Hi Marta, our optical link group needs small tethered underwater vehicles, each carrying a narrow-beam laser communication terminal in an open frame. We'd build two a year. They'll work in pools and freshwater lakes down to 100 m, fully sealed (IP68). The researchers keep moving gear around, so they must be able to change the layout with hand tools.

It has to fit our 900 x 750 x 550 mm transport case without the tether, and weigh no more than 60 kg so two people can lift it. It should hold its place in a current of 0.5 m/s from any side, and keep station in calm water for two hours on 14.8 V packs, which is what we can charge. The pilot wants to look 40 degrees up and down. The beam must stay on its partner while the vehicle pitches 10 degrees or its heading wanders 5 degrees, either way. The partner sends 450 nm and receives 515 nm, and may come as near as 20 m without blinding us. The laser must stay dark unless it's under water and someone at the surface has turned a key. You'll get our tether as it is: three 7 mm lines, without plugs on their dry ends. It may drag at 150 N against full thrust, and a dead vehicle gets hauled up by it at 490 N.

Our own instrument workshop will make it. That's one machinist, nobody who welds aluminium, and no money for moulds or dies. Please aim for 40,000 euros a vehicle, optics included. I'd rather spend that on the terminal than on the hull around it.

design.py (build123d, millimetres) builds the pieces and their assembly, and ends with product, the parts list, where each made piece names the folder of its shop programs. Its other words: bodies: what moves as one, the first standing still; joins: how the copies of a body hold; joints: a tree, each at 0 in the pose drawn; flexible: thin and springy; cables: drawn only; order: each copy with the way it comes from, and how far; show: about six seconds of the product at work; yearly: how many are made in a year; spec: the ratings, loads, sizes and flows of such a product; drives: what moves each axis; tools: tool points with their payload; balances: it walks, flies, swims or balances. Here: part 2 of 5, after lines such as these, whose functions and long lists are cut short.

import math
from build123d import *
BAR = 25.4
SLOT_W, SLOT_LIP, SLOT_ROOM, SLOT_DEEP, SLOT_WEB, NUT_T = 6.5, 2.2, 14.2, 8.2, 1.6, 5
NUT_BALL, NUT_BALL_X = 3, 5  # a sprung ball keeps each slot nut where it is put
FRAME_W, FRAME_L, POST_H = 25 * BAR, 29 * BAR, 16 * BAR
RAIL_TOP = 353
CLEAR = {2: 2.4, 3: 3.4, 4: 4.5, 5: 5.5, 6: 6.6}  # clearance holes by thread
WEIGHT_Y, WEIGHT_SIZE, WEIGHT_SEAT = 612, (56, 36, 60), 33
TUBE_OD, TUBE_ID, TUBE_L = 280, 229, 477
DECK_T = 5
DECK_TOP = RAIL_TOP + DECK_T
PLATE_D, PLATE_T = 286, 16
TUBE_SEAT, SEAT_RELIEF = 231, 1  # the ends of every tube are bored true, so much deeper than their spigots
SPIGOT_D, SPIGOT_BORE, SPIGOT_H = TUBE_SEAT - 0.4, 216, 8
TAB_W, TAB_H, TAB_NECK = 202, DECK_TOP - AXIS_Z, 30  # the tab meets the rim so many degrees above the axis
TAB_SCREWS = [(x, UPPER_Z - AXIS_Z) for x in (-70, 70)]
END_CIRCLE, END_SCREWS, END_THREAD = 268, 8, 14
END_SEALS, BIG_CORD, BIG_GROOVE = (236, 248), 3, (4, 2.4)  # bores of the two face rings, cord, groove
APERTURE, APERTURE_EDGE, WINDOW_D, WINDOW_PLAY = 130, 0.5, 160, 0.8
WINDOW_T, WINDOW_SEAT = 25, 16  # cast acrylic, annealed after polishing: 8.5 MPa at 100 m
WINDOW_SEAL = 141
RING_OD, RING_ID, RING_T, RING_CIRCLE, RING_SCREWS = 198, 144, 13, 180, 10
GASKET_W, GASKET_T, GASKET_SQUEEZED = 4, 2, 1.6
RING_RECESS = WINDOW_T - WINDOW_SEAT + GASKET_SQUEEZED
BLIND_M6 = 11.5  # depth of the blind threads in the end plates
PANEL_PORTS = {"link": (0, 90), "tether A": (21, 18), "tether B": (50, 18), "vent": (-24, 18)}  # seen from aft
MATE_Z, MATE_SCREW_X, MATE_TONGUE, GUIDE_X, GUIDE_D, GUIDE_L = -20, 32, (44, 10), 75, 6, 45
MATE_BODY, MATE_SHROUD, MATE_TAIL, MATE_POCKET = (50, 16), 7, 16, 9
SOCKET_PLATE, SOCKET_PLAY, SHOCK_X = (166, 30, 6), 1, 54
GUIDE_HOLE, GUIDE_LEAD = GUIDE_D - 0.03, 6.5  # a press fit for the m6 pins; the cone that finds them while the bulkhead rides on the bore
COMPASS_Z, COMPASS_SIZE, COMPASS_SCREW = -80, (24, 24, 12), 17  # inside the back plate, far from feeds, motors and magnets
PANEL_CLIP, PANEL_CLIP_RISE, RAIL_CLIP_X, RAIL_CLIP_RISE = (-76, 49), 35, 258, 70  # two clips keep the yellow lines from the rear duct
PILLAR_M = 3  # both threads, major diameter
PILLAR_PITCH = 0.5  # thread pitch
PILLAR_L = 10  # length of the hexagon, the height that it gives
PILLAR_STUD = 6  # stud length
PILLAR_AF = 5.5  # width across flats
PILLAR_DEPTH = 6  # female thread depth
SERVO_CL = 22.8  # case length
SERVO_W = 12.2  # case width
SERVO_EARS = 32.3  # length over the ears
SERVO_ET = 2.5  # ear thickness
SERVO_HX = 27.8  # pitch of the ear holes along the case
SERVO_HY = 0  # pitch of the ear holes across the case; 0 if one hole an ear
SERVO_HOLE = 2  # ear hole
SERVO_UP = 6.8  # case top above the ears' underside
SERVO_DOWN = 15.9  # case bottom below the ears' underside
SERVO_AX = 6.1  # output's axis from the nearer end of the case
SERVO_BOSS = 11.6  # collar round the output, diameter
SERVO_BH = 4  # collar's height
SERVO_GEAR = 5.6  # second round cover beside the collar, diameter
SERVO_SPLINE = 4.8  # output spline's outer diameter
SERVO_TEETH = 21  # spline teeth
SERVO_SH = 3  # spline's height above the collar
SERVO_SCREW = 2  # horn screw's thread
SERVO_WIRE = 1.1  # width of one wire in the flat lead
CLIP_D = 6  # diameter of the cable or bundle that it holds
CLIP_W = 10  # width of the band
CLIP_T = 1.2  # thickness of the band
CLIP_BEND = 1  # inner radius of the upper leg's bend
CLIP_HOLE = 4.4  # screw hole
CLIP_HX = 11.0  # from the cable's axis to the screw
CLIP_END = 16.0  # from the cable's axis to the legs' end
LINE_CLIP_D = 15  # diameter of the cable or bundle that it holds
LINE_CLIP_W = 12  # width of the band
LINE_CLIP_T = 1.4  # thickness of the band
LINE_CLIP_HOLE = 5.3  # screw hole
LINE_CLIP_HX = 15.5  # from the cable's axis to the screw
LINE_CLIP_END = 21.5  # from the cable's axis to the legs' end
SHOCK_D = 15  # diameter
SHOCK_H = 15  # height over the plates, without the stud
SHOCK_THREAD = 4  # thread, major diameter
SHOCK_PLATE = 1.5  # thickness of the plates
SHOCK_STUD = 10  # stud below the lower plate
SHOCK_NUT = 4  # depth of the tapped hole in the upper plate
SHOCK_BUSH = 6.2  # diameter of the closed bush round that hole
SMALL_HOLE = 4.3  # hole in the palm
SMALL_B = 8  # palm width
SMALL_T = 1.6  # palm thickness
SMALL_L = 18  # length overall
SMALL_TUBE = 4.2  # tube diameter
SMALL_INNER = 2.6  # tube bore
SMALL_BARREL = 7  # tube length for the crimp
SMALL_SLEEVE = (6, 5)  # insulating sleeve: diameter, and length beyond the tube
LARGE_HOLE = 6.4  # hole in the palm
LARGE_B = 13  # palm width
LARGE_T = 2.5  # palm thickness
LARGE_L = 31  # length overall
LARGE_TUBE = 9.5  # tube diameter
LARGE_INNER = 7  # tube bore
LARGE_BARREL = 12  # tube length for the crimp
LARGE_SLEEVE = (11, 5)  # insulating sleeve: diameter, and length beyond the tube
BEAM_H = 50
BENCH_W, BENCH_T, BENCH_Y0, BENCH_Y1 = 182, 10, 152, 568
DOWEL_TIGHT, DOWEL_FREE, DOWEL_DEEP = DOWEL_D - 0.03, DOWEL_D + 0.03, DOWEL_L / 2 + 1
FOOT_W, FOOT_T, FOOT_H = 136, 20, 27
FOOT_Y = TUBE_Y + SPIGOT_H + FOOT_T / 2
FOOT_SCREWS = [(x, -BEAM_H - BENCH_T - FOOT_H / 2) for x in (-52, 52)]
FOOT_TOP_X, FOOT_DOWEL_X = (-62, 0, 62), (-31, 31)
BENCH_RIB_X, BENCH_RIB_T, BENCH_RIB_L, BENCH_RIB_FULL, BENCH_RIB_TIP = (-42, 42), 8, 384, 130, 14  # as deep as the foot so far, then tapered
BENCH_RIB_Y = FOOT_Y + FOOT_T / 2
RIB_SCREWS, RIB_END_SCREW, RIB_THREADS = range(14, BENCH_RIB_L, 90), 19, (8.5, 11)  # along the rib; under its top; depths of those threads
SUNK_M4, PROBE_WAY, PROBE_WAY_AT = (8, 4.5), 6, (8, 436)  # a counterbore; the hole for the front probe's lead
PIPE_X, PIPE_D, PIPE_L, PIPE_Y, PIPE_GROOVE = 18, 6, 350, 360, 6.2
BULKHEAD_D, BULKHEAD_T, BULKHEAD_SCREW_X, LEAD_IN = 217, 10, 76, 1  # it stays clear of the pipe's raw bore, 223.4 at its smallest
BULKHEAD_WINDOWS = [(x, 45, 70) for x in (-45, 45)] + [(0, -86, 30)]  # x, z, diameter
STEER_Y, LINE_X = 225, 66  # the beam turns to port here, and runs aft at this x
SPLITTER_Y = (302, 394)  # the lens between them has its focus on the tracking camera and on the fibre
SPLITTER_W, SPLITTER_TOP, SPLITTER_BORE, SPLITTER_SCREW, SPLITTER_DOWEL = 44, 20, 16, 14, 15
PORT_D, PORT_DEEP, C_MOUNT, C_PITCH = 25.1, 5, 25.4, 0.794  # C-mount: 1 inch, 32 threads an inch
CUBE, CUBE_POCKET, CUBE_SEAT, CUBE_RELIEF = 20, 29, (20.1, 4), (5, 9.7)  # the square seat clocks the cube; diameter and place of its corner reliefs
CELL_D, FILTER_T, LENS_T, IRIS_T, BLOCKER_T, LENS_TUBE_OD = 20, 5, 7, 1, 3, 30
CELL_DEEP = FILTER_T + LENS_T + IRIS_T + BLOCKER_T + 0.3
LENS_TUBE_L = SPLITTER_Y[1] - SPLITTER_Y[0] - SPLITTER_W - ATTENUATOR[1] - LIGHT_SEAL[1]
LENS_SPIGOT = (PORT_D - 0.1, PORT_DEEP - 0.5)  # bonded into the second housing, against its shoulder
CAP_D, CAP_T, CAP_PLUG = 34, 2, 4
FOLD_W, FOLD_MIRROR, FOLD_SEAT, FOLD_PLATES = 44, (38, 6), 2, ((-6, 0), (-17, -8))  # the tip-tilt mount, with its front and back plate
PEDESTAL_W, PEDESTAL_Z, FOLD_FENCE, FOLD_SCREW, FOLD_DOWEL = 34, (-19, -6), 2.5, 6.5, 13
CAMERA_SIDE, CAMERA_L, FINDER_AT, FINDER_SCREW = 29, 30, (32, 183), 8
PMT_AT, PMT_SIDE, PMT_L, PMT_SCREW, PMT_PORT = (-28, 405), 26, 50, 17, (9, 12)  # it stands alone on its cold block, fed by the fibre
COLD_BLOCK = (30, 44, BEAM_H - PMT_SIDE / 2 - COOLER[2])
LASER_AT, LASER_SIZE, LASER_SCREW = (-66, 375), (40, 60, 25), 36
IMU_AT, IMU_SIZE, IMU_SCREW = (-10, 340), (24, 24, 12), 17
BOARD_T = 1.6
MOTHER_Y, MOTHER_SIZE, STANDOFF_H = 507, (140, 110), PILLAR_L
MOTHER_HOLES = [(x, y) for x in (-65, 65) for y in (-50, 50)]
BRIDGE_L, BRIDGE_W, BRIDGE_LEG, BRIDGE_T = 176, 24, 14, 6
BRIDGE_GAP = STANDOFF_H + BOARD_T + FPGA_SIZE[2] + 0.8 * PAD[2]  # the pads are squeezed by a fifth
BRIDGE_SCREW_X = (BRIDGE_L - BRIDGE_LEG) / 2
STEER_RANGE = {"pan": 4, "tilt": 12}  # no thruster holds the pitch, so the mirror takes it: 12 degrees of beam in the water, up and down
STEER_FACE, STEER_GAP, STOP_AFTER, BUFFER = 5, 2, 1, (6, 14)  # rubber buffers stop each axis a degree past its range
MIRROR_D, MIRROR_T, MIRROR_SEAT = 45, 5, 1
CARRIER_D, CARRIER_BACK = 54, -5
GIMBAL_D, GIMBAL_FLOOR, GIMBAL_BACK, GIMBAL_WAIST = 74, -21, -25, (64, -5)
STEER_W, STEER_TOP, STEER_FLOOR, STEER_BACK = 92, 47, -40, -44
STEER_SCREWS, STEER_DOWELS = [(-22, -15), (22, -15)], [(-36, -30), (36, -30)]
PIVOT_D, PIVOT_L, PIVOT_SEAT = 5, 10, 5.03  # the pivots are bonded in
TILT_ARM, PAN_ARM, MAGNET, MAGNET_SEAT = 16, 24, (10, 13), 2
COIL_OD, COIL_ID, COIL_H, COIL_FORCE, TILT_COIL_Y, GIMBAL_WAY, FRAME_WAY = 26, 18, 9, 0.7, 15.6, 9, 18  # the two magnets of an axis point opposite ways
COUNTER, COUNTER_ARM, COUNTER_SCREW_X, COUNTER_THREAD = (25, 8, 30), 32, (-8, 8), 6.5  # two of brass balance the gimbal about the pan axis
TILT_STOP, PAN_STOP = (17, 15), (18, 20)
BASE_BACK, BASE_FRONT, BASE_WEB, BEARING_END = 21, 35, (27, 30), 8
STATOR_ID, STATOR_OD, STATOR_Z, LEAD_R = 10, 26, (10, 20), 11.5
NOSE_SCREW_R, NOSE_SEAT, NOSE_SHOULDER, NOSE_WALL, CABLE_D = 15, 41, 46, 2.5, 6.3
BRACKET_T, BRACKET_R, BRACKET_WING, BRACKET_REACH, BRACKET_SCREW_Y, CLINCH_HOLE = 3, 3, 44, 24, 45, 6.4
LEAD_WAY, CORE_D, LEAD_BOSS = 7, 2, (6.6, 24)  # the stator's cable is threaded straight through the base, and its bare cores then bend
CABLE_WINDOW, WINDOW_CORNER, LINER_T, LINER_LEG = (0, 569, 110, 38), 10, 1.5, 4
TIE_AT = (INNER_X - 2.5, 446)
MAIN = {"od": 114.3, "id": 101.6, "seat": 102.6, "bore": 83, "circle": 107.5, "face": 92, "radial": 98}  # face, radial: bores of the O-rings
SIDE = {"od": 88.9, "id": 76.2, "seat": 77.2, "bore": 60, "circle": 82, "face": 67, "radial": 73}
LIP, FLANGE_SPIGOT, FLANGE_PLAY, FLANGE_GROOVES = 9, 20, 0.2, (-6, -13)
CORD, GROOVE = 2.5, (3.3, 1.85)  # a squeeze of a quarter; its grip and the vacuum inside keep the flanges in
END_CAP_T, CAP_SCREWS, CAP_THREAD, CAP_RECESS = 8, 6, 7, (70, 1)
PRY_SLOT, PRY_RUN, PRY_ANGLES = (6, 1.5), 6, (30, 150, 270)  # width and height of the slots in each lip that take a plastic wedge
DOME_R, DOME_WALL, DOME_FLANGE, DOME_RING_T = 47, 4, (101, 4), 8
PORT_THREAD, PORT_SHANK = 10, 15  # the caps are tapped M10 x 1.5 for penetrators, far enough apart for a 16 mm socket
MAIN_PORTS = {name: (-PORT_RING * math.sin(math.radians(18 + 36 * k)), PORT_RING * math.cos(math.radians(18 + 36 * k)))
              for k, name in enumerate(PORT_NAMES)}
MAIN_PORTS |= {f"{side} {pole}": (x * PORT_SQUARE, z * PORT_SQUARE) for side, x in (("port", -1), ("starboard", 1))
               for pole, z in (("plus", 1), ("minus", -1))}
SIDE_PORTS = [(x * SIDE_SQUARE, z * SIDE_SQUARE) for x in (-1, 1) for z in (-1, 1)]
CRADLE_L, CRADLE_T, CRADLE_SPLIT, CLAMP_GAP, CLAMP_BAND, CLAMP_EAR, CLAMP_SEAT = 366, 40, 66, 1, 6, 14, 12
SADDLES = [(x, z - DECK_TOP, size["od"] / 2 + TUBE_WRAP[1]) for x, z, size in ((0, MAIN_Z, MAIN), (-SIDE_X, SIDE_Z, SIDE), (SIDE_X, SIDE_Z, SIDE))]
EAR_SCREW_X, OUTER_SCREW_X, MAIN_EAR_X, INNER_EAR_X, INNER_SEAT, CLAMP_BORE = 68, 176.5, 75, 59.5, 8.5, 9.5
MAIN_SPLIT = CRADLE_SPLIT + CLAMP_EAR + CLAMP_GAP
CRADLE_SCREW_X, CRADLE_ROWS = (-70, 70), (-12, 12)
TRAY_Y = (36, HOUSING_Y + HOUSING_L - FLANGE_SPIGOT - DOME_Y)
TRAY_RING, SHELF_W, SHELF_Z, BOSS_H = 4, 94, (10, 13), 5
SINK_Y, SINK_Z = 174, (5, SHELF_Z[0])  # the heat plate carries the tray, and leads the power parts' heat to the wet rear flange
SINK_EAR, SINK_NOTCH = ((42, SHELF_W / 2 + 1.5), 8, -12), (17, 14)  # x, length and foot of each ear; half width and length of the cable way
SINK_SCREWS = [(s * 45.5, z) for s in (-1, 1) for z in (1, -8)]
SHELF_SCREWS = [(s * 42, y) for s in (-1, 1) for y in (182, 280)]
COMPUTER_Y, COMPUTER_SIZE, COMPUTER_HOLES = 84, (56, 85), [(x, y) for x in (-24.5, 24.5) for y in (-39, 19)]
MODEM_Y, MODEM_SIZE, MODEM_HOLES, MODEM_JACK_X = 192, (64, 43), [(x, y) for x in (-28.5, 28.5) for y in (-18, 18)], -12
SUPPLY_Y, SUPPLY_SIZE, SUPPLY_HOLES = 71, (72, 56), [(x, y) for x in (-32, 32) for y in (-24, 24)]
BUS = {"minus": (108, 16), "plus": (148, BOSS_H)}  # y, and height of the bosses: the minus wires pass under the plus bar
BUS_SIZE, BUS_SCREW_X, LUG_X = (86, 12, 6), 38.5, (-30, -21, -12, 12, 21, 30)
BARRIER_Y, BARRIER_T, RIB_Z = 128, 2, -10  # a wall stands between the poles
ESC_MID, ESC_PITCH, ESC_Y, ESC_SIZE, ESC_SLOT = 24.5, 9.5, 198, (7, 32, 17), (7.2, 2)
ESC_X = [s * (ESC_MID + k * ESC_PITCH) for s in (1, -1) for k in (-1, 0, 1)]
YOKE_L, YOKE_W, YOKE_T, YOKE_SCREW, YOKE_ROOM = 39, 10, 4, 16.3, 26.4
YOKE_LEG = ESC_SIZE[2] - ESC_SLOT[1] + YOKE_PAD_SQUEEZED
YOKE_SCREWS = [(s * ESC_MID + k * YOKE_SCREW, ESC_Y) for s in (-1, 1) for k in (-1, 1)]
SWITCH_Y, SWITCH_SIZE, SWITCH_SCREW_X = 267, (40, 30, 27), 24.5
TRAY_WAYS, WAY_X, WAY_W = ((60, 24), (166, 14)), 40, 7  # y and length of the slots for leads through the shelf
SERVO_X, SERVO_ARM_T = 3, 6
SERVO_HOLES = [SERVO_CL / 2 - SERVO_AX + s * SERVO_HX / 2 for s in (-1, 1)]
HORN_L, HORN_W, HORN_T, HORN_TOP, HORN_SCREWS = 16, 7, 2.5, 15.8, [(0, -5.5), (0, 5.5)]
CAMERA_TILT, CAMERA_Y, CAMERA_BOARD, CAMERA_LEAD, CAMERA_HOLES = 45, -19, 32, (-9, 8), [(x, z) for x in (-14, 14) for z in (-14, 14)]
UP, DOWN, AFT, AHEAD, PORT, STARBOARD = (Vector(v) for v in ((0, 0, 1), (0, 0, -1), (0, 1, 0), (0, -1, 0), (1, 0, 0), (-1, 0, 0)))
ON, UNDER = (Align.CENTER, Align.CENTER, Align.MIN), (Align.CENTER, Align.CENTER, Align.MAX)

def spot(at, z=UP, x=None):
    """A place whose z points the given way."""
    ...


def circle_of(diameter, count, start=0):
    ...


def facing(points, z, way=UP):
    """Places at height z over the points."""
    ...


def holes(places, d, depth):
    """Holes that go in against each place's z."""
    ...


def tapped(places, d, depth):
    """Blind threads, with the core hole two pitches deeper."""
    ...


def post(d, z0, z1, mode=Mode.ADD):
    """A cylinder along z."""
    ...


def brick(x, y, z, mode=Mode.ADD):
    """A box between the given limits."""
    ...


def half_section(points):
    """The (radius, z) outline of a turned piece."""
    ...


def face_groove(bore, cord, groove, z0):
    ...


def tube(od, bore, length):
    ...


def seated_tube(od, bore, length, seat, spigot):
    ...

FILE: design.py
def flange(size):
    spigot, root = (size["seat"] - FLANGE_PLAY) / 2, size["seat"] / 2 - GROOVE[1]
    grooves = [p for z in FLANGE_GROOVES for p in ((spigot, z + GROOVE[0] / 2), (root, z + GROOVE[0] / 2), (root, z - GROOVE[0] / 2),
                                                   (spigot, z - GROOVE[0] / 2))]
    with BuildPart() as part:
        revolve(half_section([(size["bore"] / 2, LIP), (size["od"] / 2, LIP), (size["od"] / 2, 0), (spigot, 0), *grooves,
                              (spigot, 1.5 - FLANGE_SPIGOT), (spigot - 0.7, -FLANGE_SPIGOT), (size["bore"] / 2, -FLANGE_SPIGOT)]), Axis.Z)
        face_groove(size["face"], CORD, GROOVE, LIP - GROOVE[1])
        tapped(facing(circle_of(size["circle"], CAP_SCREWS), LIP), 3, CAP_THREAD)
        with BuildSketch():
            with Locations(*[Rot(0, 0, angle) * Pos(size["od"] / 2 - 1, 0) for angle in PRY_ANGLES]):
                SlotCenterToCenter(PRY_RUN, PRY_SLOT[0], rotation=90)
        extrude(amount=PRY_SLOT[1], mode=Mode.SUBTRACT)
        if size is MAIN:
            tapped(facing(SINK_SCREWS, -FLANGE_SPIGOT, DOWN), 3, 7)
    return part.part


def make_main_flange():
    return flange(MAIN)


def make_side_flange():
    return flange(SIDE)


def end_cap(size, ports):
    thick = END_CAP_T
    with BuildPart() as part:
        post(size["od"], 0, thick)
        holes(facing(circle_of(size["circle"], CAP_SCREWS), thick), CLEAR[3], thick)
        if ports:
            holes(facing(ports, thick), PORT_THREAD, thick)
        else:
            post(CAP_RECESS[0], thick - CAP_RECESS[1], thick, Mode.SUBTRACT)
    return part.part


def make_main_cap():
    return end_cap(MAIN, MAIN_PORTS.values())


def make_side_cap():
    return end_cap(SIDE, SIDE_PORTS)


def make_blind_cap():
    return end_cap(SIDE, [])


def make_dome_ring():
    with BuildPart() as part:
        post(MAIN["od"], 0, DOME_RING_T)
        post(2 * DOME_R + 1, 0, DOME_RING_T, Mode.SUBTRACT)
        post(DOME_FLANGE[0] + 0.4, 0, DOME_FLANGE[1], Mode.SUBTRACT)
        holes(facing(circle_of(MAIN["circle"], CAP_SCREWS), DOME_RING_T), CLEAR[3], DOME_RING_T)
    return part.part


def cradle_outline():
    with BuildSketch() as outline:
        Rectangle(CRADLE_L, CRADLE_SPLIT - CLAMP_GAP, align=(Align.CENTER, Align.MIN))
        for x, y, r in SADDLES:  # room for the three tubes, open upward
            with Locations((x, y)):
                Circle(r, mode=Mode.SUBTRACT)
                Rectangle(2 * r, 2 * r, align=(Align.CENTER, Align.MIN), mode=Mode.SUBTRACT)
    return outline.sketch


MAIN_CLAMP_SCREWS = [(s * EAR_SCREW_X, z) for s in (-1, 1) for z in CRADLE_ROWS]
BATTERY_CLAMP_SCREWS = {CLAMP_SEAT: [(OUTER_SCREW_X, z) for z in CRADLE_ROWS], INNER_SEAT: [(EAR_SCREW_X, 0)]}  # by the height of their seats
CRADLE_TAPPED = MAIN_CLAMP_SCREWS + [(s * x, z) for s in (-1, 1) for points in BATTERY_CLAMP_SCREWS.values() for x, z in points]


def from_above(points, y):
    """Places on the edge of a piece that is drawn lying flat."""
    return [spot((x, y, z), AFT) for x, z in points]


def make_housing_cradle():
    with BuildPart() as part:
        extrude(cradle_outline(), CRADLE_T / 2, both=True)
        tapped(from_above(CRADLE_TAPPED, CRADLE_SPLIT - CLAMP_GAP), 5, 14)
        tapped([spot((x, 0, z), AHEAD) for x in CRADLE_SCREW_X for z in CRADLE_ROWS], 5, 22)
    return part.part


def clamp_outline(saddle, start, end, split):
    """An arch over one tube, with ears that reach from start to end and lie at the height split."""
    x, y, r = saddle
    with BuildSketch() as outline:
        with Locations((x, y)):
            Circle(r + CLAMP_BAND)
        with Locations((start, split)):
            Rectangle(end - start, CLAMP_EAR, align=Align.MIN)
            Rectangle(end - start, split, align=(Align.MIN, Align.MAX), mode=Mode.SUBTRACT)
        fillet([v for v in outline.vertices() if abs(v.Y - split - CLAMP_EAR) < 0.01 and start + 1 < v.X < end - 1], 5.5)
        with Locations((x, y)):
            Circle(r, mode=Mode.SUBTRACT)
    return outline.sketch


def housing_clamp_outline():
    return clamp_outline(SADDLES[0], -MAIN_EAR_X, MAIN_EAR_X, MAIN_SPLIT)


def battery_clamp_outline():
    return clamp_outline(SADDLES[2], INNER_EAR_X, CRADLE_L / 2, CRADLE_SPLIT)


def clamp_screws(points, split, seat):
    holes(from_above(points, split + 2 * CLAMP_EAR), CLAMP_BORE, 2 * CLAMP_EAR - seat)
    holes(from_above(points, split + seat), CLEAR[5], seat)


def make_housing_clamp():
    with BuildPart() as part:
        extrude(housing_clamp_outline(), CRADLE_T / 2, both=True)
        clamp_screws(MAIN_CLAMP_SCREWS, MAIN_SPLIT, CLAMP_SEAT)
    return part.part


def make_battery_clamp():
    with BuildPart() as part:
        extrude(battery_clamp_outline(), CRADLE_T / 2, both=True)
        for seat, points in BATTERY_CLAMP_SCREWS.items():
            clamp_screws(points, CRADLE_SPLIT, seat)
        holes(from_above([(EAR_SCREW_X, z) for z in CRADLE_ROWS], MAIN_SPLIT), CLEAR[5], MAIN_SPLIT - CRADLE_SPLIT)  # the main clamp's screws pass
    return part.part


def sink_outline():
    back, half = TRAY_Y[1], SINK_EAR[0][1]
    with BuildSketch() as outline:
        with Locations((0, back)):
            Rectangle(2 * half, back - SINK_Y, align=(Align.CENTER, Align.MAX))
            RectangleRounded(2 * SINK_NOTCH[0], 2 * SINK_NOTCH[1], 5.5, mode=Mode.SUBTRACT)
    return outline.sketch


SINK_TAPPED = SHELF_SCREWS + YOKE_SCREWS + [(s * SWITCH_SCREW_X, SWITCH_Y) for s in (-1, 1)]


def make_heat_plate():
    (inner, outer), length, foot = SINK_EAR
    back = TRAY_Y[1]
    with BuildPart() as part:
        with BuildSketch(Plane.XY.offset(SINK_Z[0])):
            add(sink_outline())
        extrude(amount=SINK_Z[1] - SINK_Z[0])
        for s in (-1, 1):
            brick((s * inner, s * outer), (back - length, back), (foot, SINK_Z[0]))
        with BuildSketch(Plane.XY.offset(SINK_Z[0])):  # a slot for each speed controller
            with Locations(*[(x, ESC_Y) for x in ESC_X]):
                SlotCenterToCenter(ESC_SIZE[1], ESC_SLOT[0], rotation=90)
        extrude(amount=ESC_SLOT[1], mode=Mode.SUBTRACT)
        holes(facing(SINK_TAPPED, SINK_Z[1]), 3, SINK_Z[1] - SINK_Z[0])
        holes([spot((x, back, z), AFT) for x, z in SINK_SCREWS], CLEAR[3], length)
    return part.part


def make_controller_yoke():
    """z = 0 is the face that carries the pad for three speed controllers."""
    with BuildPart() as part:
        brick((-YOKE_L / 2, YOKE_L / 2), (-YOKE_W / 2, YOKE_W / 2), (-YOKE_LEG, YOKE_T))
        Box(YOKE_ROOM, YOKE_W, YOKE_LEG, align=UNDER, mode=Mode.SUBTRACT)
        holes(facing([(s * YOKE_SCREW, 0) for s in (-1, 1)], YOKE_T), CLEAR[3], YOKE_LEG + YOKE_T)
    return part.part


def make_electronics_tray():
    front, back = TRAY_Y[0], TRAY_Y[1] - 1
    above = [(x, COMPUTER_Y + y) for x, y in COMPUTER_HOLES] + [(x, MODEM_Y + y) for x, y in MODEM_HOLES]
    below = [(x, SUPPLY_Y + y, BOSS_H) for x, y in SUPPLY_HOLES] + [(s * BUS_SCREW_X, y, high) for s in (-1, 1) for y, high in BUS.values()]
    with BuildPart() as part:
        with BuildSketch(Plane.XZ.offset(-front)):
            Circle(MAIN["id"] / 2 - 0.7)
            Circle(MAIN["bore"] / 2 + 3, mode=Mode.SUBTRACT)
        extrude(amount=-TRAY_RING)
        brick((-SHELF_W / 2, SHELF_W / 2), (front, back), SHELF_Z)
        for s in (-1, 1):
            brick((s * (SHELF_W / 2 - 3), s * SHELF_W / 2), (front, SINK_Y - 0.5), (RIB_Z, SHELF_Z[0]))  # ribs
            y, high = BUS["minus"]
            brick((s * BUS_SCREW_X, s * (SHELF_W / 2 - 3)), (y - 1.5, y + 1.5), (SHELF_Z[0] - high, SHELF_Z[0]))  # webs to the tall bosses
        brick((3 - SHELF_W / 2, SHELF_W / 2 - 3), (BARRIER_Y - BARRIER_T / 2, BARRIER_Y + BARRIER_T / 2), (RIB_Z, SHELF_Z[0]))
        with BuildSketch(Plane.XY.offset(SHELF_Z[0])):
            for y, length in TRAY_WAYS:
                with Locations((-WAY_X, y), (WAY_X, y)):
                    RectangleRounded(WAY_W, length, 2)
            with Locations(*SHELF_SCREWS):
                Circle(CLEAR[3] / 2)
        extrude(amount=SHELF_Z[1] - SHELF_Z[0], mode=Mode.SUBTRACT)
        with BuildSketch(Plane.YZ.offset(SERVO_X)):  # arm for the tilt servo
            Circle(13)
            with Locations((0, 1.5)):
                Rectangle(front + 6, 23, align=(Align.MIN, Align.CENTER))
            with Locations((sum(SERVO_HOLES) / 2, 0)):
                Rectangle(SERVO_CL + 0.5, SERVO_W + 0.5, mode=Mode.SUBTRACT)
            with Locations(*[(y, 0) for y in SERVO_HOLES]):
                Circle(0.75, mode=Mode.SUBTRACT)
        extrude(amount=-SERVO_ARM_T)
        with Locations(*above):
            post(6, SHELF_Z[1], SHELF_Z[1] + BOSS_H)
        holes(facing(above, SHELF_Z[1] + BOSS_H), 1.7, BOSS_H + 3)
        for x, y, high in below:
            with Locations((x, y)):
                post(7, SHELF_Z[0] - high, SHELF_Z[0])
                post(2.3, SHELF_Z[0] - high, SHELF_Z[1], Mode.SUBTRACT)
    return part.part


def make_camera_cradle():
    top = SERVO_X + HORN_TOP
    half, face = CAMERA_BOARD / 2 + 1, CAMERA_Y + 2
    pads = [spot((x, CAMERA_Y, z), AHEAD) for x, z in CAMERA_HOLES]
    with BuildPart() as part:
        brick((-half, top + 2), (face, face + 3), (-half, half))
        with BuildSketch(Plane.YZ.offset(top)):  # arm on the servo's horn
            Circle(HORN_L / 2 + 0.5)
            Rectangle(-face, HORN_L + 1, align=(Align.MAX, Align.CENTER))
            with Locations(*HORN_SCREWS):
                Circle(CLEAR[2] / 2, mode=Mode.SUBTRACT)
            Circle(2.25, mode=Mode.SUBTRACT)  # round the horn's screw
        extrude(amount=2)
        with Locations(*pads):
            Cylinder(2.6, 2, align=UNDER)
        holes(pads, 1.7, 5)
        holes([spot((CAMERA_LEAD[0], face, CAMERA_LEAD[1]), AHEAD)], 6, 3)  # for the camera's lead
    return part.part


BUS_SCREWS, BUS_TAPPED = [(s * BUS_SCREW_X, 0) for s in (-1, 1)], {4: [(x, 0) for x in LUG_X], 6: [(0, 0)]}


def make_bus_bar():
    with BuildPart() as part:
        Box(*BUS_SIZE, align=ON)
        for d, points in ((CLEAR[3], BUS_SCREWS), *BUS_TAPPED.items()):
            holes(facing(points, BUS_SIZE[2]), d, BUS_SIZE[2])
    return part.part


def bare_board(size, screws, d):
    with BuildPart() as part:
        with BuildSketch():
            Rectangle(*size)
            with Locations(*screws):
                Circle(d / 2, mode=Mode.SUBTRACT)
        extrude(amount=BOARD_T)
    return part.part


def make_supply_board():
    return bare_board(SUPPLY_SIZE, SUPPLY_HOLES, 3.2)


# ---- Terminal. An end plate has its zero on the tube's end, and z pointing out

def make_payload_tube():
    ends = circle_of(END_CIRCLE, END_SCREWS)
    with BuildPart() as part:
        add(seated_tube(TUBE_OD, TUBE_ID, TUBE_L, TUBE_SEAT, SPIGOT_H))
        tapped(facing(ends, TUBE_L) + facing(ends, 0, DOWN), 6, END_THREAD)
    return part.part


def plate_outline():
    neck = Vector(PLATE_D / 2, 0).rotate(Axis.Z, TAB_NECK)
    with BuildSketch() as outline:
        Circle(PLATE_D / 2)
        Polygon((neck.X, neck.Y), (TAB_W / 2, TAB_H), (-TAB_W / 2, TAB_H), (-neck.X, neck.Y), align=None)
        fillet([v for v in outline.vertices() if abs(v.Y - neck.Y) < 0.01], 12)
        fillet(outline.vertices().group_by(Axis.Y)[-1], 2)
    return outline.sketch


def end_plate():
    with BuildPart() as part:
        extrude(plate_outline(), PLATE_T)
        post(SPIGOT_D, -SPIGOT_H, 0)
        chamfer(part.faces().sort_by(Axis.Z)[0].edges(), 1)
        for bore in END_SEALS:
            face_groove(bore, BIG_CORD, BIG_GROOVE, 0)
        holes(facing(circle_of(END_CIRCLE, END_SCREWS), PLATE_T), CLEAR[6], PLATE_T)
        tapped(facing(TAB_SCREWS, 0, DOWN), 6, BLIND_M6)
    return part.part


def make_front_plate():
    with BuildPart() as part:
        add(end_plate())
        post(APERTURE, -SPIGOT_H, PLATE_T, Mode.SUBTRACT)
        post(WINDOW_D + WINDOW_PLAY, PLATE_T - WINDOW_SEAT, PLATE_T, Mode.SUBTRACT)
        with Locations((0, 0, PLATE_T - WINDOW_SEAT)):
            Cone(APERTURE / 2, APERTURE / 2 + APERTURE_EDGE, APERTURE_EDGE, align=UNDER, mode=Mode.SUBTRACT)
        face_groove(WINDOW_SEAL, BIG_CORD, BIG_GROOVE, PLATE_T - WINDOW_SEAT - BIG_GROOVE[1])
        tapped(facing(circle_of(RING_CIRCLE, RING_SCREWS), PLATE_T), 6, BLIND_M6 + 1)
        tapped(facing(FOOT_SCREWS, -SPIGOT_H, DOWN), 6, BLIND_M6 + 1)
    return part.part


SHOCK_HOLES, SHOCK_DEEP = [(s * SHOCK_X, MATE_Z) for s in (-1, 1)], SHOCK_STUD + 1.5
COMPASS_HOLES = [(s * COMPASS_SCREW, COMPASS_Z) for s in (-1, 1)]
MATE_SCREWS, SHOCK_SCREWS, GUIDE_PINS = ([(s * x, 0) for s in (-1, 1)] for x in (MATE_SCREW_X, SHOCK_X, GUIDE_X))


def make_back_plate():
    with BuildPart() as part:
        add(end_plate())
        post(SPIGOT_BORE, -SPIGOT_H, 0, Mode.SUBTRACT)
        holes(facing(PANEL_PORTS.values(), PLATE_T), 10, PLATE_T)  # M10 x 1.5
        tapped(facing([PANEL_CLIP], PLATE_T), 5, 10)
        tapped(facing(SHOCK_HOLES, 0, DOWN), SHOCK_THREAD, SHOCK_DEEP)
        tapped(facing(COMPASS_HOLES, 0, DOWN), 3, 8)
    return part.part


def make_socket_plate():
    length, width, thick = SOCKET_PLATE
    with BuildPart() as part:
        with BuildSketch():
            RectangleRounded(length, width, 4)
            SlotOverall(MATE_BODY[0] + SOCKET_PLAY, MATE_BODY[1] + SOCKET_PLAY, mode=Mode.SUBTRACT)
        extrude(amount=thick)
        for points, d in ((MATE_SCREWS, 3), (SHOCK_SCREWS, CLEAR[4]), (GUIDE_PINS, GUIDE_HOLE)):
            holes(facing(points, thick), d, thick)
    return part.part


def make_window():
    r = WINDOW_D / 2
    with BuildPart() as part:
        revolve(half_section([(0, 0), (r - 0.8, 0), (r, 0.8), (r, WINDOW_T - 0.8), (r - 0.8, WINDOW_T), (0, WINDOW_T)]), Axis.Z)
    return part.part


def make_window_gasket():
    return tube(WINDOW_D, WINDOW_D - 2 * GASKET_W, GASKET_T)


def make_window_ring():
    with BuildPart() as part:
        post(RING_OD, 0, RING_T)
        post(RING_ID, 0, RING_T, Mode.SUBTRACT)
        chamfer(part.faces().sort_by(Axis.Z)[-1].edges(), 1)
        post(WINDOW_D + WINDOW_PLAY, 0, RING_RECESS, Mode.SUBTRACT)
        holes(facing(circle_of(RING_CIRCLE, RING_SCREWS), RING_T), CLEAR[6], RING_T)
    return part.part


# Places on the bench
STEER_ON_BENCH = spot((0, STEER_Y, BEAM_H), (1, -1, 0), (1, 1, 0)) * Pos(0, 0, MIRROR_SEAT - STEER_FACE - MIRROR_T)
FOLD_ON_BENCH = spot((LINE_X, STEER_Y, BEAM_H), (-1, 1, 0), (-1, -1, 0)) * Pos(0, 0, FOLD_SEAT - FOLD_MIRROR[1])
FOLD_SCREWS, FOLD_DOWELS = ([(s * x, sum(PEDESTAL_Z) / 2) for s in (-1, 1)] for x in (FOLD_SCREW, FOLD_DOWEL))
SPLITTER_DOWELS = [(0, s * SPLITTER_DOWEL) for s in (-1, 1)]
STEER_HOLES, FOLD_HOLES, STEER_PINS, FOLD_PINS = ([tuple(round(v, 2) for v in (mount * Pos(x, 0, z)).position)[:2] for x, z in points]
                                                  for mount, points in ((STEER_ON_BENCH, STEER_SCREWS), (FOLD_ON_BENCH, FOLD_SCREWS),
                                                                        (STEER_ON_BENCH, STEER_DOWELS), (FOLD_ON_BENCH, FOLD_DOWELS)))
DOWEL_HOLES = STEER_PINS + FOLD_PINS + [(LINE_X + x, y + dy) for y in SPLITTER_Y for x, dy in SPLITTER_DOWELS]
SPLITTER_HOLES = [(LINE_X + s * SPLITTER_SCREW, y) for y in SPLITTER_Y for s in (-1, 1)]
PMT_HOLES = [(PMT_AT[0], PMT_AT[1] + s * PMT_SCREW) for s in (-1, 1)]
FINDER_HOLES = [(FINDER_AT[0], FINDER_AT[1] + s * FINDER_SCREW) for s in (-1, 1)]
UNIT_HOLES = [(LASER_AT[0], LASER_AT[1] + s * LASER_SCREW) for s in (-1, 1)] + [(IMU_AT[0] + s * IMU_SCREW, IMU_AT[1]) for s in (-1, 1)]
STANDOFF_HOLES = [(x, MOTHER_Y + y) for x, y in MOTHER_HOLES]
BRIDGE_HOLES = [(s * BRIDGE_SCREW_X, MOTHER_Y) for s in (-1, 1)]
RIB_HOLES, FOOT_PINS = [(x, BENCH_RIB_Y + y) for x in BENCH_RIB_X for y in RIB_SCREWS], [(x, FOOT_Y) for x in FOOT_DOWEL_X]
BENCH_CLEAR = {3: FINDER_HOLES, 4: STEER_HOLES + FOLD_HOLES + SPLITTER_HOLES + PMT_HOLES + RIB_HOLES, 5: [(x, FOOT_Y) for x in FOOT_TOP_X]}
BENCH_TAPPED = {3: UNIT_HOLES + STANDOFF_HOLES, 4: BRIDGE_HOLES}


def make_optical_bench():
    with BuildPart() as part:
        brick((-BENCH_W / 2, BENCH_W / 2), (BENCH_Y0, BENCH_Y1), (-BENCH_T, 0))
        with BuildSketch(Plane.XY.offset(-BENCH_T)):
            with Locations((-PIPE_X, PIPE_Y), (PIPE_X, PIPE_Y)):
                SlotCenterToCenter(PIPE_L, PIPE_GROOVE, rotation=90)
        extrude(amount=PIPE_D, mode=Mode.SUBTRACT)
        for d, points in BENCH_CLEAR.items():
            holes(facing(points, 0), CLEAR[d], BENCH_T)
        for d, points in BENCH_TAPPED.items():
            holes(facing(points, 0), d, BENCH_T)
        holes(facing(RIB_HOLES, 0), *SUNK_M4)
        holes(facing([PROBE_WAY_AT], 0), PROBE_WAY, BENCH_T)
        holes(facing(DOWEL_HOLES, 0) + facing(FOOT_PINS, -BENCH_T, DOWN), DOWEL_TIGHT, DOWEL_DEEP)
        tapped([spot((s * BULKHEAD_SCREW_X, BENCH_Y1, -BENCH_T / 2), AFT) for s in (-1, 1)], 4, 8)
    return part.part

def make_bench_foot():
    ribs = [spot((x, -FOOT_T / 2, FOOT_H / 2 - RIB_END_SCREW), AHEAD) for x in BENCH_RIB_X]
    with BuildPart() as part:
        Box(FOOT_W, FOOT_T, FOOT_H)
        holes([spot((x, FOOT_T / 2, 0), AFT) for x, _ in FOOT_SCREWS], CLEAR[6], FOOT_T)
        holes(ribs, CLEAR[4], FOOT_T)
        holes(ribs, *SUNK_M4)
        tapped(facing([(x, 0) for x in FOOT_TOP_X], FOOT_H / 2), 5, 12)
        holes(facing([(x, 0) for x in FOOT_DOWEL_X], FOOT_H / 2), DOWEL_FREE, DOWEL_DEEP)
    return part.part


def rib_outline():
    """The rib lies flat: x runs aft from the foot, and y = 0 is the bench's underside."""
    with BuildSketch() as outline:
        Polygon((0, 0), (0, -FOOT_H), (BENCH_RIB_FULL, -FOOT_H), (BENCH_RIB_L, -BENCH_RIB_TIP), (BENCH_RIB_L, 0), align=None)
    return outline.sketch


def make_bench_rib():
    with BuildPart() as part:
        extrude(rib_outline(), BENCH_RIB_T / 2, both=True)
        tapped(from_above([(x, 0) for x in RIB_SCREWS], 0), 4, RIB_THREADS[0])
        tapped([spot((0, -RIB_END_SCREW, 0), STARBOARD)], 4, RIB_THREADS[1])
    return part.part


def make_bulkhead():
    with BuildPart() as part:
        with BuildSketch():
            Circle(BULKHEAD_D / 2)
            for x, y, d in BULKHEAD_WINDOWS:
                with Locations((x, y)):
                    Circle(d / 2, mode=Mode.SUBTRACT)
            with Locations((0, MATE_Z)):
                SlotOverall(MATE_TONGUE[0] + 2, MATE_TONGUE[1] + 2, mode=Mode.SUBTRACT)
        extrude(amount=BULKHEAD_T)
        chamfer(part.faces().sort_by(Axis.Z)[-1].outer_wire().edges(), LEAD_IN)
        for x, y, d in ((BULKHEAD_SCREW_X, -BEAM_H - BENCH_T / 2, CLEAR[4]), (MATE_SCREW_X, MATE_Z, 3)):
            holes(facing([(-x, y), (x, y)], BULKHEAD_T), d, BULKHEAD_T)
        with Locations(*facing([(-GUIDE_X, MATE_Z), (GUIDE_X, MATE_Z)], BULKHEAD_T)):
            CounterSinkHole((GUIDE_D + 0.3) / 2, (GUIDE_D + 0.3) / 2 + GUIDE_LEAD, BULKHEAD_T, 90)
    return part.part


def buffer_foot(axis, face, arm):
    """Where a buffer stands so that the face, which turns about the axis, meets its outer edge at the stop."""
    angle = math.radians(STEER_RANGE[axis] + STOP_AFTER)
    return round(face / math.cos(angle) - (arm + BUFFER[0] / 2) * math.tan(angle) - BUFFER[1], 1)


TILT_STOPS, TILT_STOP_Z = [(TILT_STOP[0], s * TILT_STOP[1]) for s in (-1, 1)], buffer_foot("tilt", CARRIER_BACK, TILT_STOP[1])
PAN_STOPS, PAN_STOP_Z = [(s * PAN_STOP[0], PAN_STOP[1]) for s in (-1, 1)], buffer_foot("pan", GIMBAL_BACK, PAN_STOP[0])


def make_mirror_frame():
    with BuildPart() as part:
        brick((-STEER_W / 2, STEER_W / 2), (-BEAM_H, STEER_TOP), (STEER_BACK, STEER_FACE))
        post(GIMBAL_D + 2 * STEER_GAP, STEER_FLOOR, STEER_FACE, Mode.SUBTRACT)
        post(FRAME_WAY, STEER_BACK, STEER_FLOOR, Mode.SUBTRACT)
        holes([spot((0, STEER_TOP, 0), AFT)], PIVOT_SEAT, STEER_TOP + BEAM_H)
        holes(facing(PAN_STOPS, STEER_FLOOR), BUFFER[0] + 0.1, STEER_FLOOR - PAN_STOP_Z)
        tapped([spot((x, -BEAM_H, z), AHEAD) for x, z in STEER_SCREWS], 4, 8)
        holes([spot((x, -BEAM_H, z), AHEAD) for x, z in STEER_DOWELS], DOWEL_FREE, DOWEL_DEEP)
    return part.part


COUNTER_SCREWS = [(x, s * COUNTER_ARM) for x in COUNTER_SCREW_X for s in (-1, 1)]


def make_mirror_gimbal():
    with BuildPart() as part:
        post(GIMBAL_D, GIMBAL_WAIST[1], STEER_FACE)
        post(GIMBAL_WAIST[0], GIMBAL_BACK, GIMBAL_WAIST[1])
        post(CARRIER_D + 2 * STEER_GAP, GIMBAL_FLOOR, STEER_FACE, Mode.SUBTRACT)
        holes([spot(way * GIMBAL_D / 2, way) for way in (PORT, AFT)], PIVOT_SEAT, GIMBAL_D)
        holes(facing(circle_of(2 * PAN_ARM, 2), GIMBAL_BACK, DOWN), MAGNET[0] + 0.1, MAGNET_SEAT)
        holes(facing(TILT_STOPS, GIMBAL_FLOOR), BUFFER[0] + 0.1, GIMBAL_FLOOR - TILT_STOP_Z)
        post(GIMBAL_WAY, GIMBAL_BACK, GIMBAL_FLOOR, Mode.SUBTRACT)
        tapped(facing(COUNTER_SCREWS, STEER_FACE), 3, COUNTER_THREAD)
    return part.part


def make_counterweight():
    with BuildPart() as part:
        Box(*COUNTER)
        holes(facing([(x, 0) for x in COUNTER_SCREW_X], COUNTER[2] / 2), CLEAR[3], COUNTER[2])
    return part.part


def make_mirror_carrier():
    with BuildPart() as part:
        post(CARRIER_D, CARRIER_BACK, STEER_FACE)
        post(MIRROR_D + 0.2, STEER_FACE - MIRROR_SEAT, STEER_FACE, Mode.SUBTRACT)
        holes([spot(PORT * CARRIER_D / 2, PORT)], PIVOT_SEAT, CARRIER_D)
        holes(facing(circle_of(2 * TILT_ARM, 2, 90), CARRIER_BACK, DOWN), MAGNET[0] + 0.1, MAGNET_SEAT)
    return part.part


def make_fold_mount():
    """The pedestal of the tip-tilt mount, which is set against its fence."""
    top, span = -FOLD_W / 2, (-PEDESTAL_W / 2, PEDESTAL_W / 2)
    with BuildPart() as part:
        brick(span, (-BEAM_H, top), PEDESTAL_Z)
        brick(span, (top, top + FOLD_FENCE), (PEDESTAL_Z[0], FOLD_PLATES[1][0]))
        holes([spot((x, -BEAM_H, z), AHEAD) for x, z in FOLD_SCREWS], CLEAR[4], BEAM_H + top)
        holes([spot((x, -BEAM_H, z), AHEAD) for x, z in FOLD_DOWELS], DOWEL_FREE, DOWEL_DEEP)
    return part.part


CUBE_CORNERS = [(a * CUBE_RELIEF[1], b * CUBE_RELIEF[1]) for a in (-1, 1) for b in (-1, 1)]


def make_splitter_housing():
    half = SPLITTER_W / 2
    seats, mounts = ([spot(way * half, way) for way in ways] for ways in ((AHEAD, PORT), (AFT, STARBOARD)))
    with BuildPart() as part:
        brick((-half, half), (-half, half), (-BEAM_H, SPLITTER_TOP))
        post(CUBE_POCKET, CUBE_SEAT[1] - CUBE / 2, SPLITTER_TOP, Mode.SUBTRACT)
        with BuildSketch(Plane.XY.offset(-CUBE / 2)):
            Rectangle(CUBE_SEAT[0], CUBE_SEAT[0])
        extrude(amount=CUBE_SEAT[1], mode=Mode.SUBTRACT)
        holes(facing(CUBE_CORNERS, SPLITTER_TOP), CUBE_RELIEF[0], SPLITTER_TOP + CUBE / 2)
        holes(seats + mounts, SPLITTER_BORE, half)
        holes(seats, PORT_D, PORT_DEEP)
        holes(mounts, C_MOUNT, PORT_DEEP)
        holes(mounts, C_MOUNT - 0.8, PORT_DEEP + 1.5)
        tapped(facing([(s * SPLITTER_SCREW, 0) for s in (-1, 1)], -BEAM_H, DOWN), 4, 8)
        holes(facing(SPLITTER_DOWELS, -BEAM_H, DOWN), DOWEL_FREE, DOWEL_DEEP)
    return part.part


SPLITTER_CAP_OUTLINE = [(0, -CAP_PLUG), (CUBE_POCKET / 2 - 0.55, -CAP_PLUG), (CUBE_POCKET / 2 - 0.05, 0.5 - CAP_PLUG), (CUBE_POCKET / 2 - 0.05, 0),
                        (CAP_D / 2, 0), (CAP_D / 2, CAP_T), (0, CAP_T)]


def make_splitter_cap():
    with BuildPart() as part:
        revolve(half_section(SPLITTER_CAP_OUTLINE), Axis.Z)
    return part.part


def make_lens_tube():
    """z = 0 is the shoulder, and the cell opens upward."""
    with BuildPart() as part:
        post(LENS_SPIGOT[0], -LENS_SPIGOT[1], 0)
        chamfer(part.edges().filter_by(GeomType.CIRCLE).sort_by(Axis.Z)[0], 0.5)
        post(LENS_TUBE_OD, 0, LENS_TUBE_L)
        post(SPLITTER_BORE, -LENS_SPIGOT[1], LENS_TUBE_L, Mode.SUBTRACT)
        post(CELL_D + 0.1, LENS_TUBE_L - CELL_DEEP, LENS_TUBE_L, Mode.SUBTRACT)
    return part.part


def make_cold_block():
    with BuildPart() as part:
        Box(*COLD_BLOCK, align=ON)
        holes(facing([(0, s * PMT_SCREW) for s in (-1, 1)], COLD_BLOCK[2]), CLEAR[4], COLD_BLOCK[2])
    return part.part


def bridge_outline():
    with BuildSketch() as outline:
        Rectangle(BRIDGE_L, BRIDGE_GAP + BRIDGE_T, align=(Align.CENTER, Align.MIN))
        RectangleRounded(BRIDGE_L - 2 * BRIDGE_LEG, 2 * BRIDGE_GAP, 5.5, mode=Mode.SUBTRACT)
    return outline.sketch


def make_heat_bridge():
    with BuildPart() as part:
        extrude(bridge_outline(), BRIDGE_W / 2, both=True)
        holes([spot((s * BRIDGE_SCREW_X, 0, 0), AHEAD) for s in (-1, 1)], CLEAR[4], BRIDGE_GAP + BRIDGE_T)
    return part.part


def make_motherboard():
    return bare_board(MOTHER_SIZE, MOTHER_HOLES, 3.2)


# ---- Bought parts as their data sheets give them

def make_standoff():
    up, down = (Align.CENTER, Align.CENTER, Align.MIN), (Align.CENTER, Align.CENTER, Align.MAX)
    with BuildPart() as standoff:
        Cylinder(0.59 * PILLAR_AF, PILLAR_L, align=up)
        chamfer(standoff.edges().filter_by(GeomType.CIRCLE), 0.08 * PILLAR_AF)  # turned ends, which cut the hexagon's corners
        with BuildSketch():
            RegularPolygon(PILLAR_AF / 2, 6, major_radius=False, rotation=30)
        extrude(amount=PILLAR_L, mode=Mode.INTERSECT)
        with Locations((0, 0, PILLAR_L)):
            Cylinder(PILLAR_M / 2, PILLAR_DEPTH, align=down, mode=Mode.SUBTRACT)  # female thread, at its major diameter
        Cylinder(PILLAR_M / 2 - 0.65 * PILLAR_PITCH, 1.5 * PILLAR_PITCH, align=down)  # undercut
        with Locations((0, 0, -1.5 * PILLAR_PITCH)):
            Cylinder(PILLAR_M / 2, PILLAR_STUD - 1.5 * PILLAR_PITCH, align=down)  # stud
        chamfer(standoff.edges().group_by(Axis.Z)[0], 0.6 * PILLAR_PITCH)
    return standoff.part


def make_servo_case():
    mid = SERVO_AX - SERVO_CL / 2
    with BuildPart() as case:
        with Locations((mid, 0, (SERVO_UP - SERVO_DOWN) / 2)):
            Box(SERVO_CL, SERVO_W, SERVO_UP + SERVO_DOWN)
        fillet(case.edges().filter_by(Axis.Z), SERVO_W * 0.05)
        for z in (SERVO_UP - 0.28 * (SERVO_UP + SERVO_DOWN) * 0.5, 0.25 * SERVO_UP - 0.75 * SERVO_DOWN):  # seams between lid, middle and floor
            with BuildSketch(Plane.XY.offset(z)):
                with Locations((mid, 0)):
                    Rectangle(SERVO_CL + 1, SERVO_W + 1)
                    Rectangle(SERVO_CL - 0.5, SERVO_W - 0.5, mode=Mode.SUBTRACT)
            extrude(amount=0.25, mode=Mode.SUBTRACT)
        with BuildSketch():
            with Locations((mid, 0)):
                RectangleRounded(SERVO_EARS, SERVO_W, SERVO_W * 0.08)
                with Locations(*[(x, y) for x in (-SERVO_HX / 2, SERVO_HX / 2) for y in (-SERVO_HY / 2, SERVO_HY / 2)]):
                    Circle(SERVO_HOLE / 2, mode=Mode.SUBTRACT)
        extrude(amount=SERVO_ET)
        with Locations((0, 0, SERVO_UP + SERVO_BH / 2)):
            Cylinder(SERVO_BOSS / 2, SERVO_BH)
        with Locations((-SERVO_BOSS / 2 - SERVO_GEAR * 0.15, 0, SERVO_UP + SERVO_BH / 2)):
            Cylinder(SERVO_GEAR / 2, SERVO_BH)
        with Locations((0, 0, SERVO_UP + SERVO_BH)):
            Hole(SERVO_SPLINE / 2 + 0.2, 2)
        with Locations((SERVO_AX, 0, 4 - SERVO_DOWN)):
            Box(3, 3 * SERVO_WIRE + 0.6, SERVO_WIRE + 0.6, mode=Mode.SUBTRACT)  # where the lead comes out
    return case.part


def make_servo_output():
    low, top = SERVO_UP + SERVO_BH - 2, SERVO_UP + SERVO_BH + SERVO_SH
    with BuildPart() as output:
        with Locations((0, 0, (low + top) / 2)):
            Cylinder(SERVO_SPLINE / 2, top - low)
        with Locations((0, 0, top - SERVO_SH / 2 + 0.2)):
            with PolarLocations(SERVO_SPLINE / 2, SERVO_TEETH):
                Box(0.1 * SERVO_SPLINE, 1.3 * SERVO_SPLINE / SERVO_TEETH, SERVO_SH - 0.4, mode=Mode.SUBTRACT)  # between the teeth
        with Locations((0, 0, top)):
            Hole(SERVO_SCREW / 2, SERVO_SH + 1)
    return output.part


def p_clip(d, width, thick, hole, screw_x, end):
    r, b = d / 2 + thick / 2, CLIP_BEND + thick / 2  # to the middle of the band: the loop, the upper leg's bend
    zl, zu = r + thick / 2, 1.5 * thick + 0.2
    fall = math.asin((zl - zu - b) / (r + b))
    xb = (r + b) * math.cos(fall)
    deg = math.degrees(fall)
    with BuildPart() as band:
        with BuildLine(Plane.XZ) as path:
            Line((end, thick / 2), (0, thick / 2))
            CenterArc((0, zl), r, -90, -270 - deg)
            CenterArc((xb, zu + b), b, 180 - deg, 90 + deg)
            Line((xb, zu), (end, zu))
        with BuildSketch(Plane(origin=(end, 0, thick / 2), x_dir=(0, 1, 0), z_dir=(-1, 0, 0))):
            Rectangle(width, thick)
        sweep(path=path.line)
        with Locations((screw_x, 0)):
            Cylinder(hole / 2, 10, mode=Mode.SUBTRACT)
        fillet(band.edges().filter_by(Axis.Z).group_by(Axis.X)[-1], 0.4 * width)  # the legs' rounded ends
    return band.part


def make_cable_clip():
    return p_clip(CLIP_D, CLIP_W, CLIP_T, CLIP_HOLE, CLIP_HX, CLIP_END)


def make_line_clip():
    return p_clip(LINE_CLIP_D, LINE_CLIP_W, LINE_CLIP_T, LINE_CLIP_HOLE, LINE_CLIP_HX, LINE_CLIP_END)


def make_mount_stud():
    with BuildPart() as plate:
        post(SHOCK_THREAD, -SHOCK_STUD, 0)
        chamfer(plate.faces().sort_by(Axis.Z)[0].edges(), 0.12 * SHOCK_THREAD)
        post(SHOCK_D - 0.6, 0, SHOCK_PLATE)
    return plate.part


def make_mount_rubber():
    with BuildPart() as rubber:
        post(SHOCK_D, SHOCK_PLATE, SHOCK_H - SHOCK_PLATE)
        post(SHOCK_BUSH, SHOCK_H - SHOCK_NUT - 1, SHOCK_H, Mode.SUBTRACT)
    return rubber.part


def make_mount_nut():
    with BuildPart() as plate:
        post(SHOCK_D - 0.6, SHOCK_H - SHOCK_PLATE, SHOCK_H)
        post(SHOCK_BUSH, SHOCK_H - SHOCK_NUT - 1, SHOCK_H)
        post(SHOCK_THREAD, SHOCK_H - SHOCK_NUT, SHOCK_H, Mode.SUBTRACT)
    return plate.part


def make_small_lug():
    end = SMALL_L - SMALL_B / 2
    with BuildPart() as lug:
        with BuildSketch():
            Circle(SMALL_B / 2)
            with Locations((SMALL_B / 4, 0)):
                Rectangle(SMALL_B / 2 + 0.2, SMALL_B)
            Circle(SMALL_HOLE / 2, mode=Mode.SUBTRACT)
        extrude(amount=SMALL_T)
        with BuildSketch(Plane.YZ.offset(SMALL_B / 2)):  # the flat palm opens into the tube
            with Locations((0, SMALL_T / 2)):
                RectangleRounded(SMALL_B, SMALL_T, 0.2 * SMALL_T)
        with BuildSketch(Plane.YZ.offset(end - SMALL_BARREL)):
            with Locations((0, SMALL_TUBE / 2)):
                RectangleRounded(SMALL_TUBE, SMALL_TUBE, SMALL_TUBE / 2 - 0.02)  # as good as round
        loft()
        with BuildSketch(Plane.YZ.offset(end - SMALL_BARREL)):
            with Locations((0, SMALL_TUBE / 2)):
                Circle(SMALL_TUBE / 2)
        extrude(amount=SMALL_BARREL)
        with BuildSketch(Plane.YZ.offset(end)):
            with Locations((0, SMALL_TUBE / 2)):
                Circle(SMALL_INNER / 2)
        extrude(amount=-SMALL_BARREL, mode=Mode.SUBTRACT)
        with BuildSketch(Plane.YZ.offset(end - SMALL_BARREL)):  # the sleeve, over the tube and the wire's jacket
            with Locations((0, SMALL_TUBE / 2)):
                Circle(SMALL_SLEEVE[0] / 2)
                Circle(SMALL_TUBE / 2 - 0.1, mode=Mode.SUBTRACT)
        extrude(amount=SMALL_BARREL + SMALL_SLEEVE[1])
    return lug.part


def make_large_lug():
    end = LARGE_L - LARGE_B / 2
    with BuildPart() as lug:
        with BuildSketch():
            Circle(LARGE_B / 2)
            with Locations((LARGE_B / 4, 0)):
                Rectangle(LARGE_B / 2 + 0.2, LARGE_B)
            Circle(LARGE_HOLE / 2, mode=Mode.SUBTRACT)
        extrude(amount=LARGE_T)
        with BuildSketch(Plane.YZ.offset(LARGE_B / 2)):  # the flat palm opens into the tube
            with Locations((0, LARGE_T / 2)):
                RectangleRounded(LARGE_B, LARGE_T, 0.2 * LARGE_T)
        with BuildSketch(Plane.YZ.offset(end - LARGE_BARREL)):
            with Locations((0, LARGE_TUBE / 2)):
                RectangleRounded(LARGE_TUBE, LARGE_TUBE, LARGE_TUBE / 2 - 0.02)  # as good as round
        loft()
        with BuildSketch(Plane.YZ.offset(end - LARGE_BARREL)):
            with Locations((0, LARGE_TUBE / 2)):
                Circle(LARGE_TUBE / 2)
        extrude(amount=LARGE_BARREL)
        with BuildSketch(Plane.YZ.offset(end)):
            with Locations((0, LARGE_TUBE / 2)):
                Circle(LARGE_INNER / 2)
        extrude(amount=-LARGE_BARREL, mode=Mode.SUBTRACT)
        with BuildSketch(Plane.YZ.offset(end - LARGE_BARREL)):  # the sleeve, over the tube and the wire's jacket
            with Locations((0, LARGE_TUBE / 2)):
                Circle(LARGE_SLEEVE[0] / 2)
                Circle(LARGE_TUBE / 2 - 0.1, mode=Mode.SUBTRACT)
        extrude(amount=LARGE_BARREL + LARGE_SLEEVE[1])
    return lug.part


# ---- Bought parts

def screw(kind, d, length):
    """A stainless screw with its bearing face on z = 0; a countersunk one has its top there."""
    r = d / 2
    tip = [(0, -length), (r - 0.12 * d, -length), (r, 0.12 * d - length)]
    head_d, head_h = {"socket": (1.5 * d + 1, d), "button": ({3: 5.7, 4: 7.6, 5: 9.5, 6: 10.5}.get(d), 0.55 * d), "sunk": (2.24 * d, 0),
                      "tapping": (1.9 * d, 0.83 * d)}[kind]
    with BuildPart() as part:
        with BuildSketch(Plane.XZ):
            with BuildLine():
                if kind == "socket":
                    Polyline(*tip, (r, 0), (head_d / 2, 0), (head_d / 2, 0.9 * d), (head_d / 2 - 0.1 * d, d), (0, d), close=True)
                elif kind == "sunk":
                    Polyline(*tip, (r, r - head_d / 2), (head_d / 2, 0), (0, 0), close=True)
                else:
                    shank = [(0, -length), (0.1 * d, -length), (r, 0.8 * d - length)] if kind == "tapping" else tip
                    rim, crown = (head_d / 2, head_h * (0.5 if kind == "tapping" else 0.15)), (0.38 * d, head_h)
                    Polyline(crown, (0, head_h), *shank, (r, 0), (head_d / 2, 0), rim)
                    RadiusArc(rim, crown, -0.9 * d)
            make_face()
        revolve(axis=Axis.Z)
        with BuildSketch(Plane.XY.offset(head_h)):
            RegularPolygon((0.4 if kind == "socket" else 0.3) * d, 6, major_radius=False)
        extrude(amount=-0.4 * d, mode=Mode.SUBTRACT)
    return part.part


def o_ring(bore, cord):
    with BuildPart() as part:
        Torus((bore + cord) / 2, cord / 2)
    return part.part


def hexagon(flats, z0, z1):
    with BuildSketch(Plane.XY.offset(z0)) as section:
        RegularPolygon(flats / 2, 6, major_radius=False)
    return section.sketch, z1 - z0


def slot_nut(length, threads, ball):
    """For the 6.5 slot; z = 0 is the profile's face and the slot runs along x."""
    with BuildPart() as part:
        with BuildSketch(Plane.YZ):
            with Locations((0, -SLOT_LIP)):
                Polygon((-6, 0), (-6, -2), (-3.2, -NUT_T), (3.2, -NUT_T), (6, -2), (6, 0), align=None)
        extrude(amount=length / 2, both=True)
        with Locations((ball, 0, NUT_BALL / 2 - SLOT_DEEP)):
            Sphere(NUT_BALL / 2)
        holes(facing([(x, 0) for x in threads], 0), 5, SLOT_DEEP)
    return part.part


def make_slot_nut():
    return slot_nut(14, [0], NUT_BALL_X)


def make_double_slot_nut():
    return slot_nut(40, [-BAR / 2, BAR / 2], 0)


def clinch_nut():
    with BuildPart() as part:
        revolve(half_section([(2.5, -0.9), (CLINCH_HOLE / 2, -0.9), (CLINCH_HOLE / 2, 0), (4.35, 0), (4.35, 2), (2.5, 2)]), Axis.Z)
    return part.part


def make_trim_weight():
    width, thick, high = WEIGHT_SIZE
    with BuildPart() as part:
        with BuildSketch(Plane.XZ):
            Polygon((-24, 0), (width - 34, 0), (width - 34, high - 4), (-34, high), (-34, 28), (-24, 26), align=None)
        extrude(amount=thick / 2, both=True)
        fillet(part.edges(), 4)
        post(CLEAR[5], 0, high, Mode.SUBTRACT)
        post(10, WEIGHT_SEAT, high, Mode.SUBTRACT)
    return part.part


def make_cable_tie():
    """Round the port rail and the deck's edge, with a loop of cable under the rail."""
    x0, x1, z0 = TIE_AT[0] + 0.6, FRAME_W / 2, RAIL_TOP - BAR - CABLE_D - 0.6
    with BuildPart() as part:
        with BuildSketch(Plane.XZ):
            with Locations(((x0 + x1) / 2, (z0 + DECK_TOP) / 2)):
                RectangleRounded(x1 - x0 + 2.4, DECK_TOP - z0 + 2.4, 1.2)
                Rectangle(x1 - x0, DECK_TOP - z0, mode=Mode.SUBTRACT)
        extrude(amount=1.8, both=True)
        brick((x0, x0 + 5), (-3, 3), (z0 - 5, z0 - 0.5))
    return part.part


def make_edge_liner():
    """A U-shaped rubber strip round the deck's cable window."""
    _, _, width, length = CABLE_WINDOW
    with BuildPart() as part:
        for reach, z0, z1, mode in ((LINER_LEG, -LINER_T, DECK_T + LINER_T, Mode.ADD), (LINER_LEG + 1, 0, DECK_T, Mode.SUBTRACT)):
            inner = -LINER_T if mode == Mode.ADD else 0
            with BuildSketch(Plane.XY.offset(z0)):
                RectangleRounded(width + 2 * reach, length + 2 * reach, WINDOW_CORNER + reach)
                RectangleRounded(width + 2 * inner, length + 2 * inner, WINDOW_CORNER + inner, mode=Mode.SUBTRACT)
            extrude(amount=z1 - z0, mode=mode)
    return part.part


def make_stator():
    """Twelve wound teeth in epoxy, and the potted joint to the cable's three cores."""
    with BuildPart() as part:
        with BuildSketch(Plane.XY.offset(STATOR_Z[0])):
            Circle(STATOR_OD / 2)
            with PolarLocations(STATOR_OD / 2, 12, 15):
                Rectangle(11, 1, mode=Mode.SUBTRACT)
            Circle(STATOR_ID / 2, mode=Mode.SUBTRACT)
        extrude(amount=STATOR_Z[1] - STATOR_Z[0])
        with PolarLocations(0, 12):
            brick((7.8, 11.6), (-1.5, 1.5), (STATOR_Z[0] - 1.7, STATOR_Z[1] + 1.7))
        with Locations((0, LEAD_R)):
            post(LEAD_BOSS[0], BASE_BACK, LEAD_BOSS[1])
    return part.part
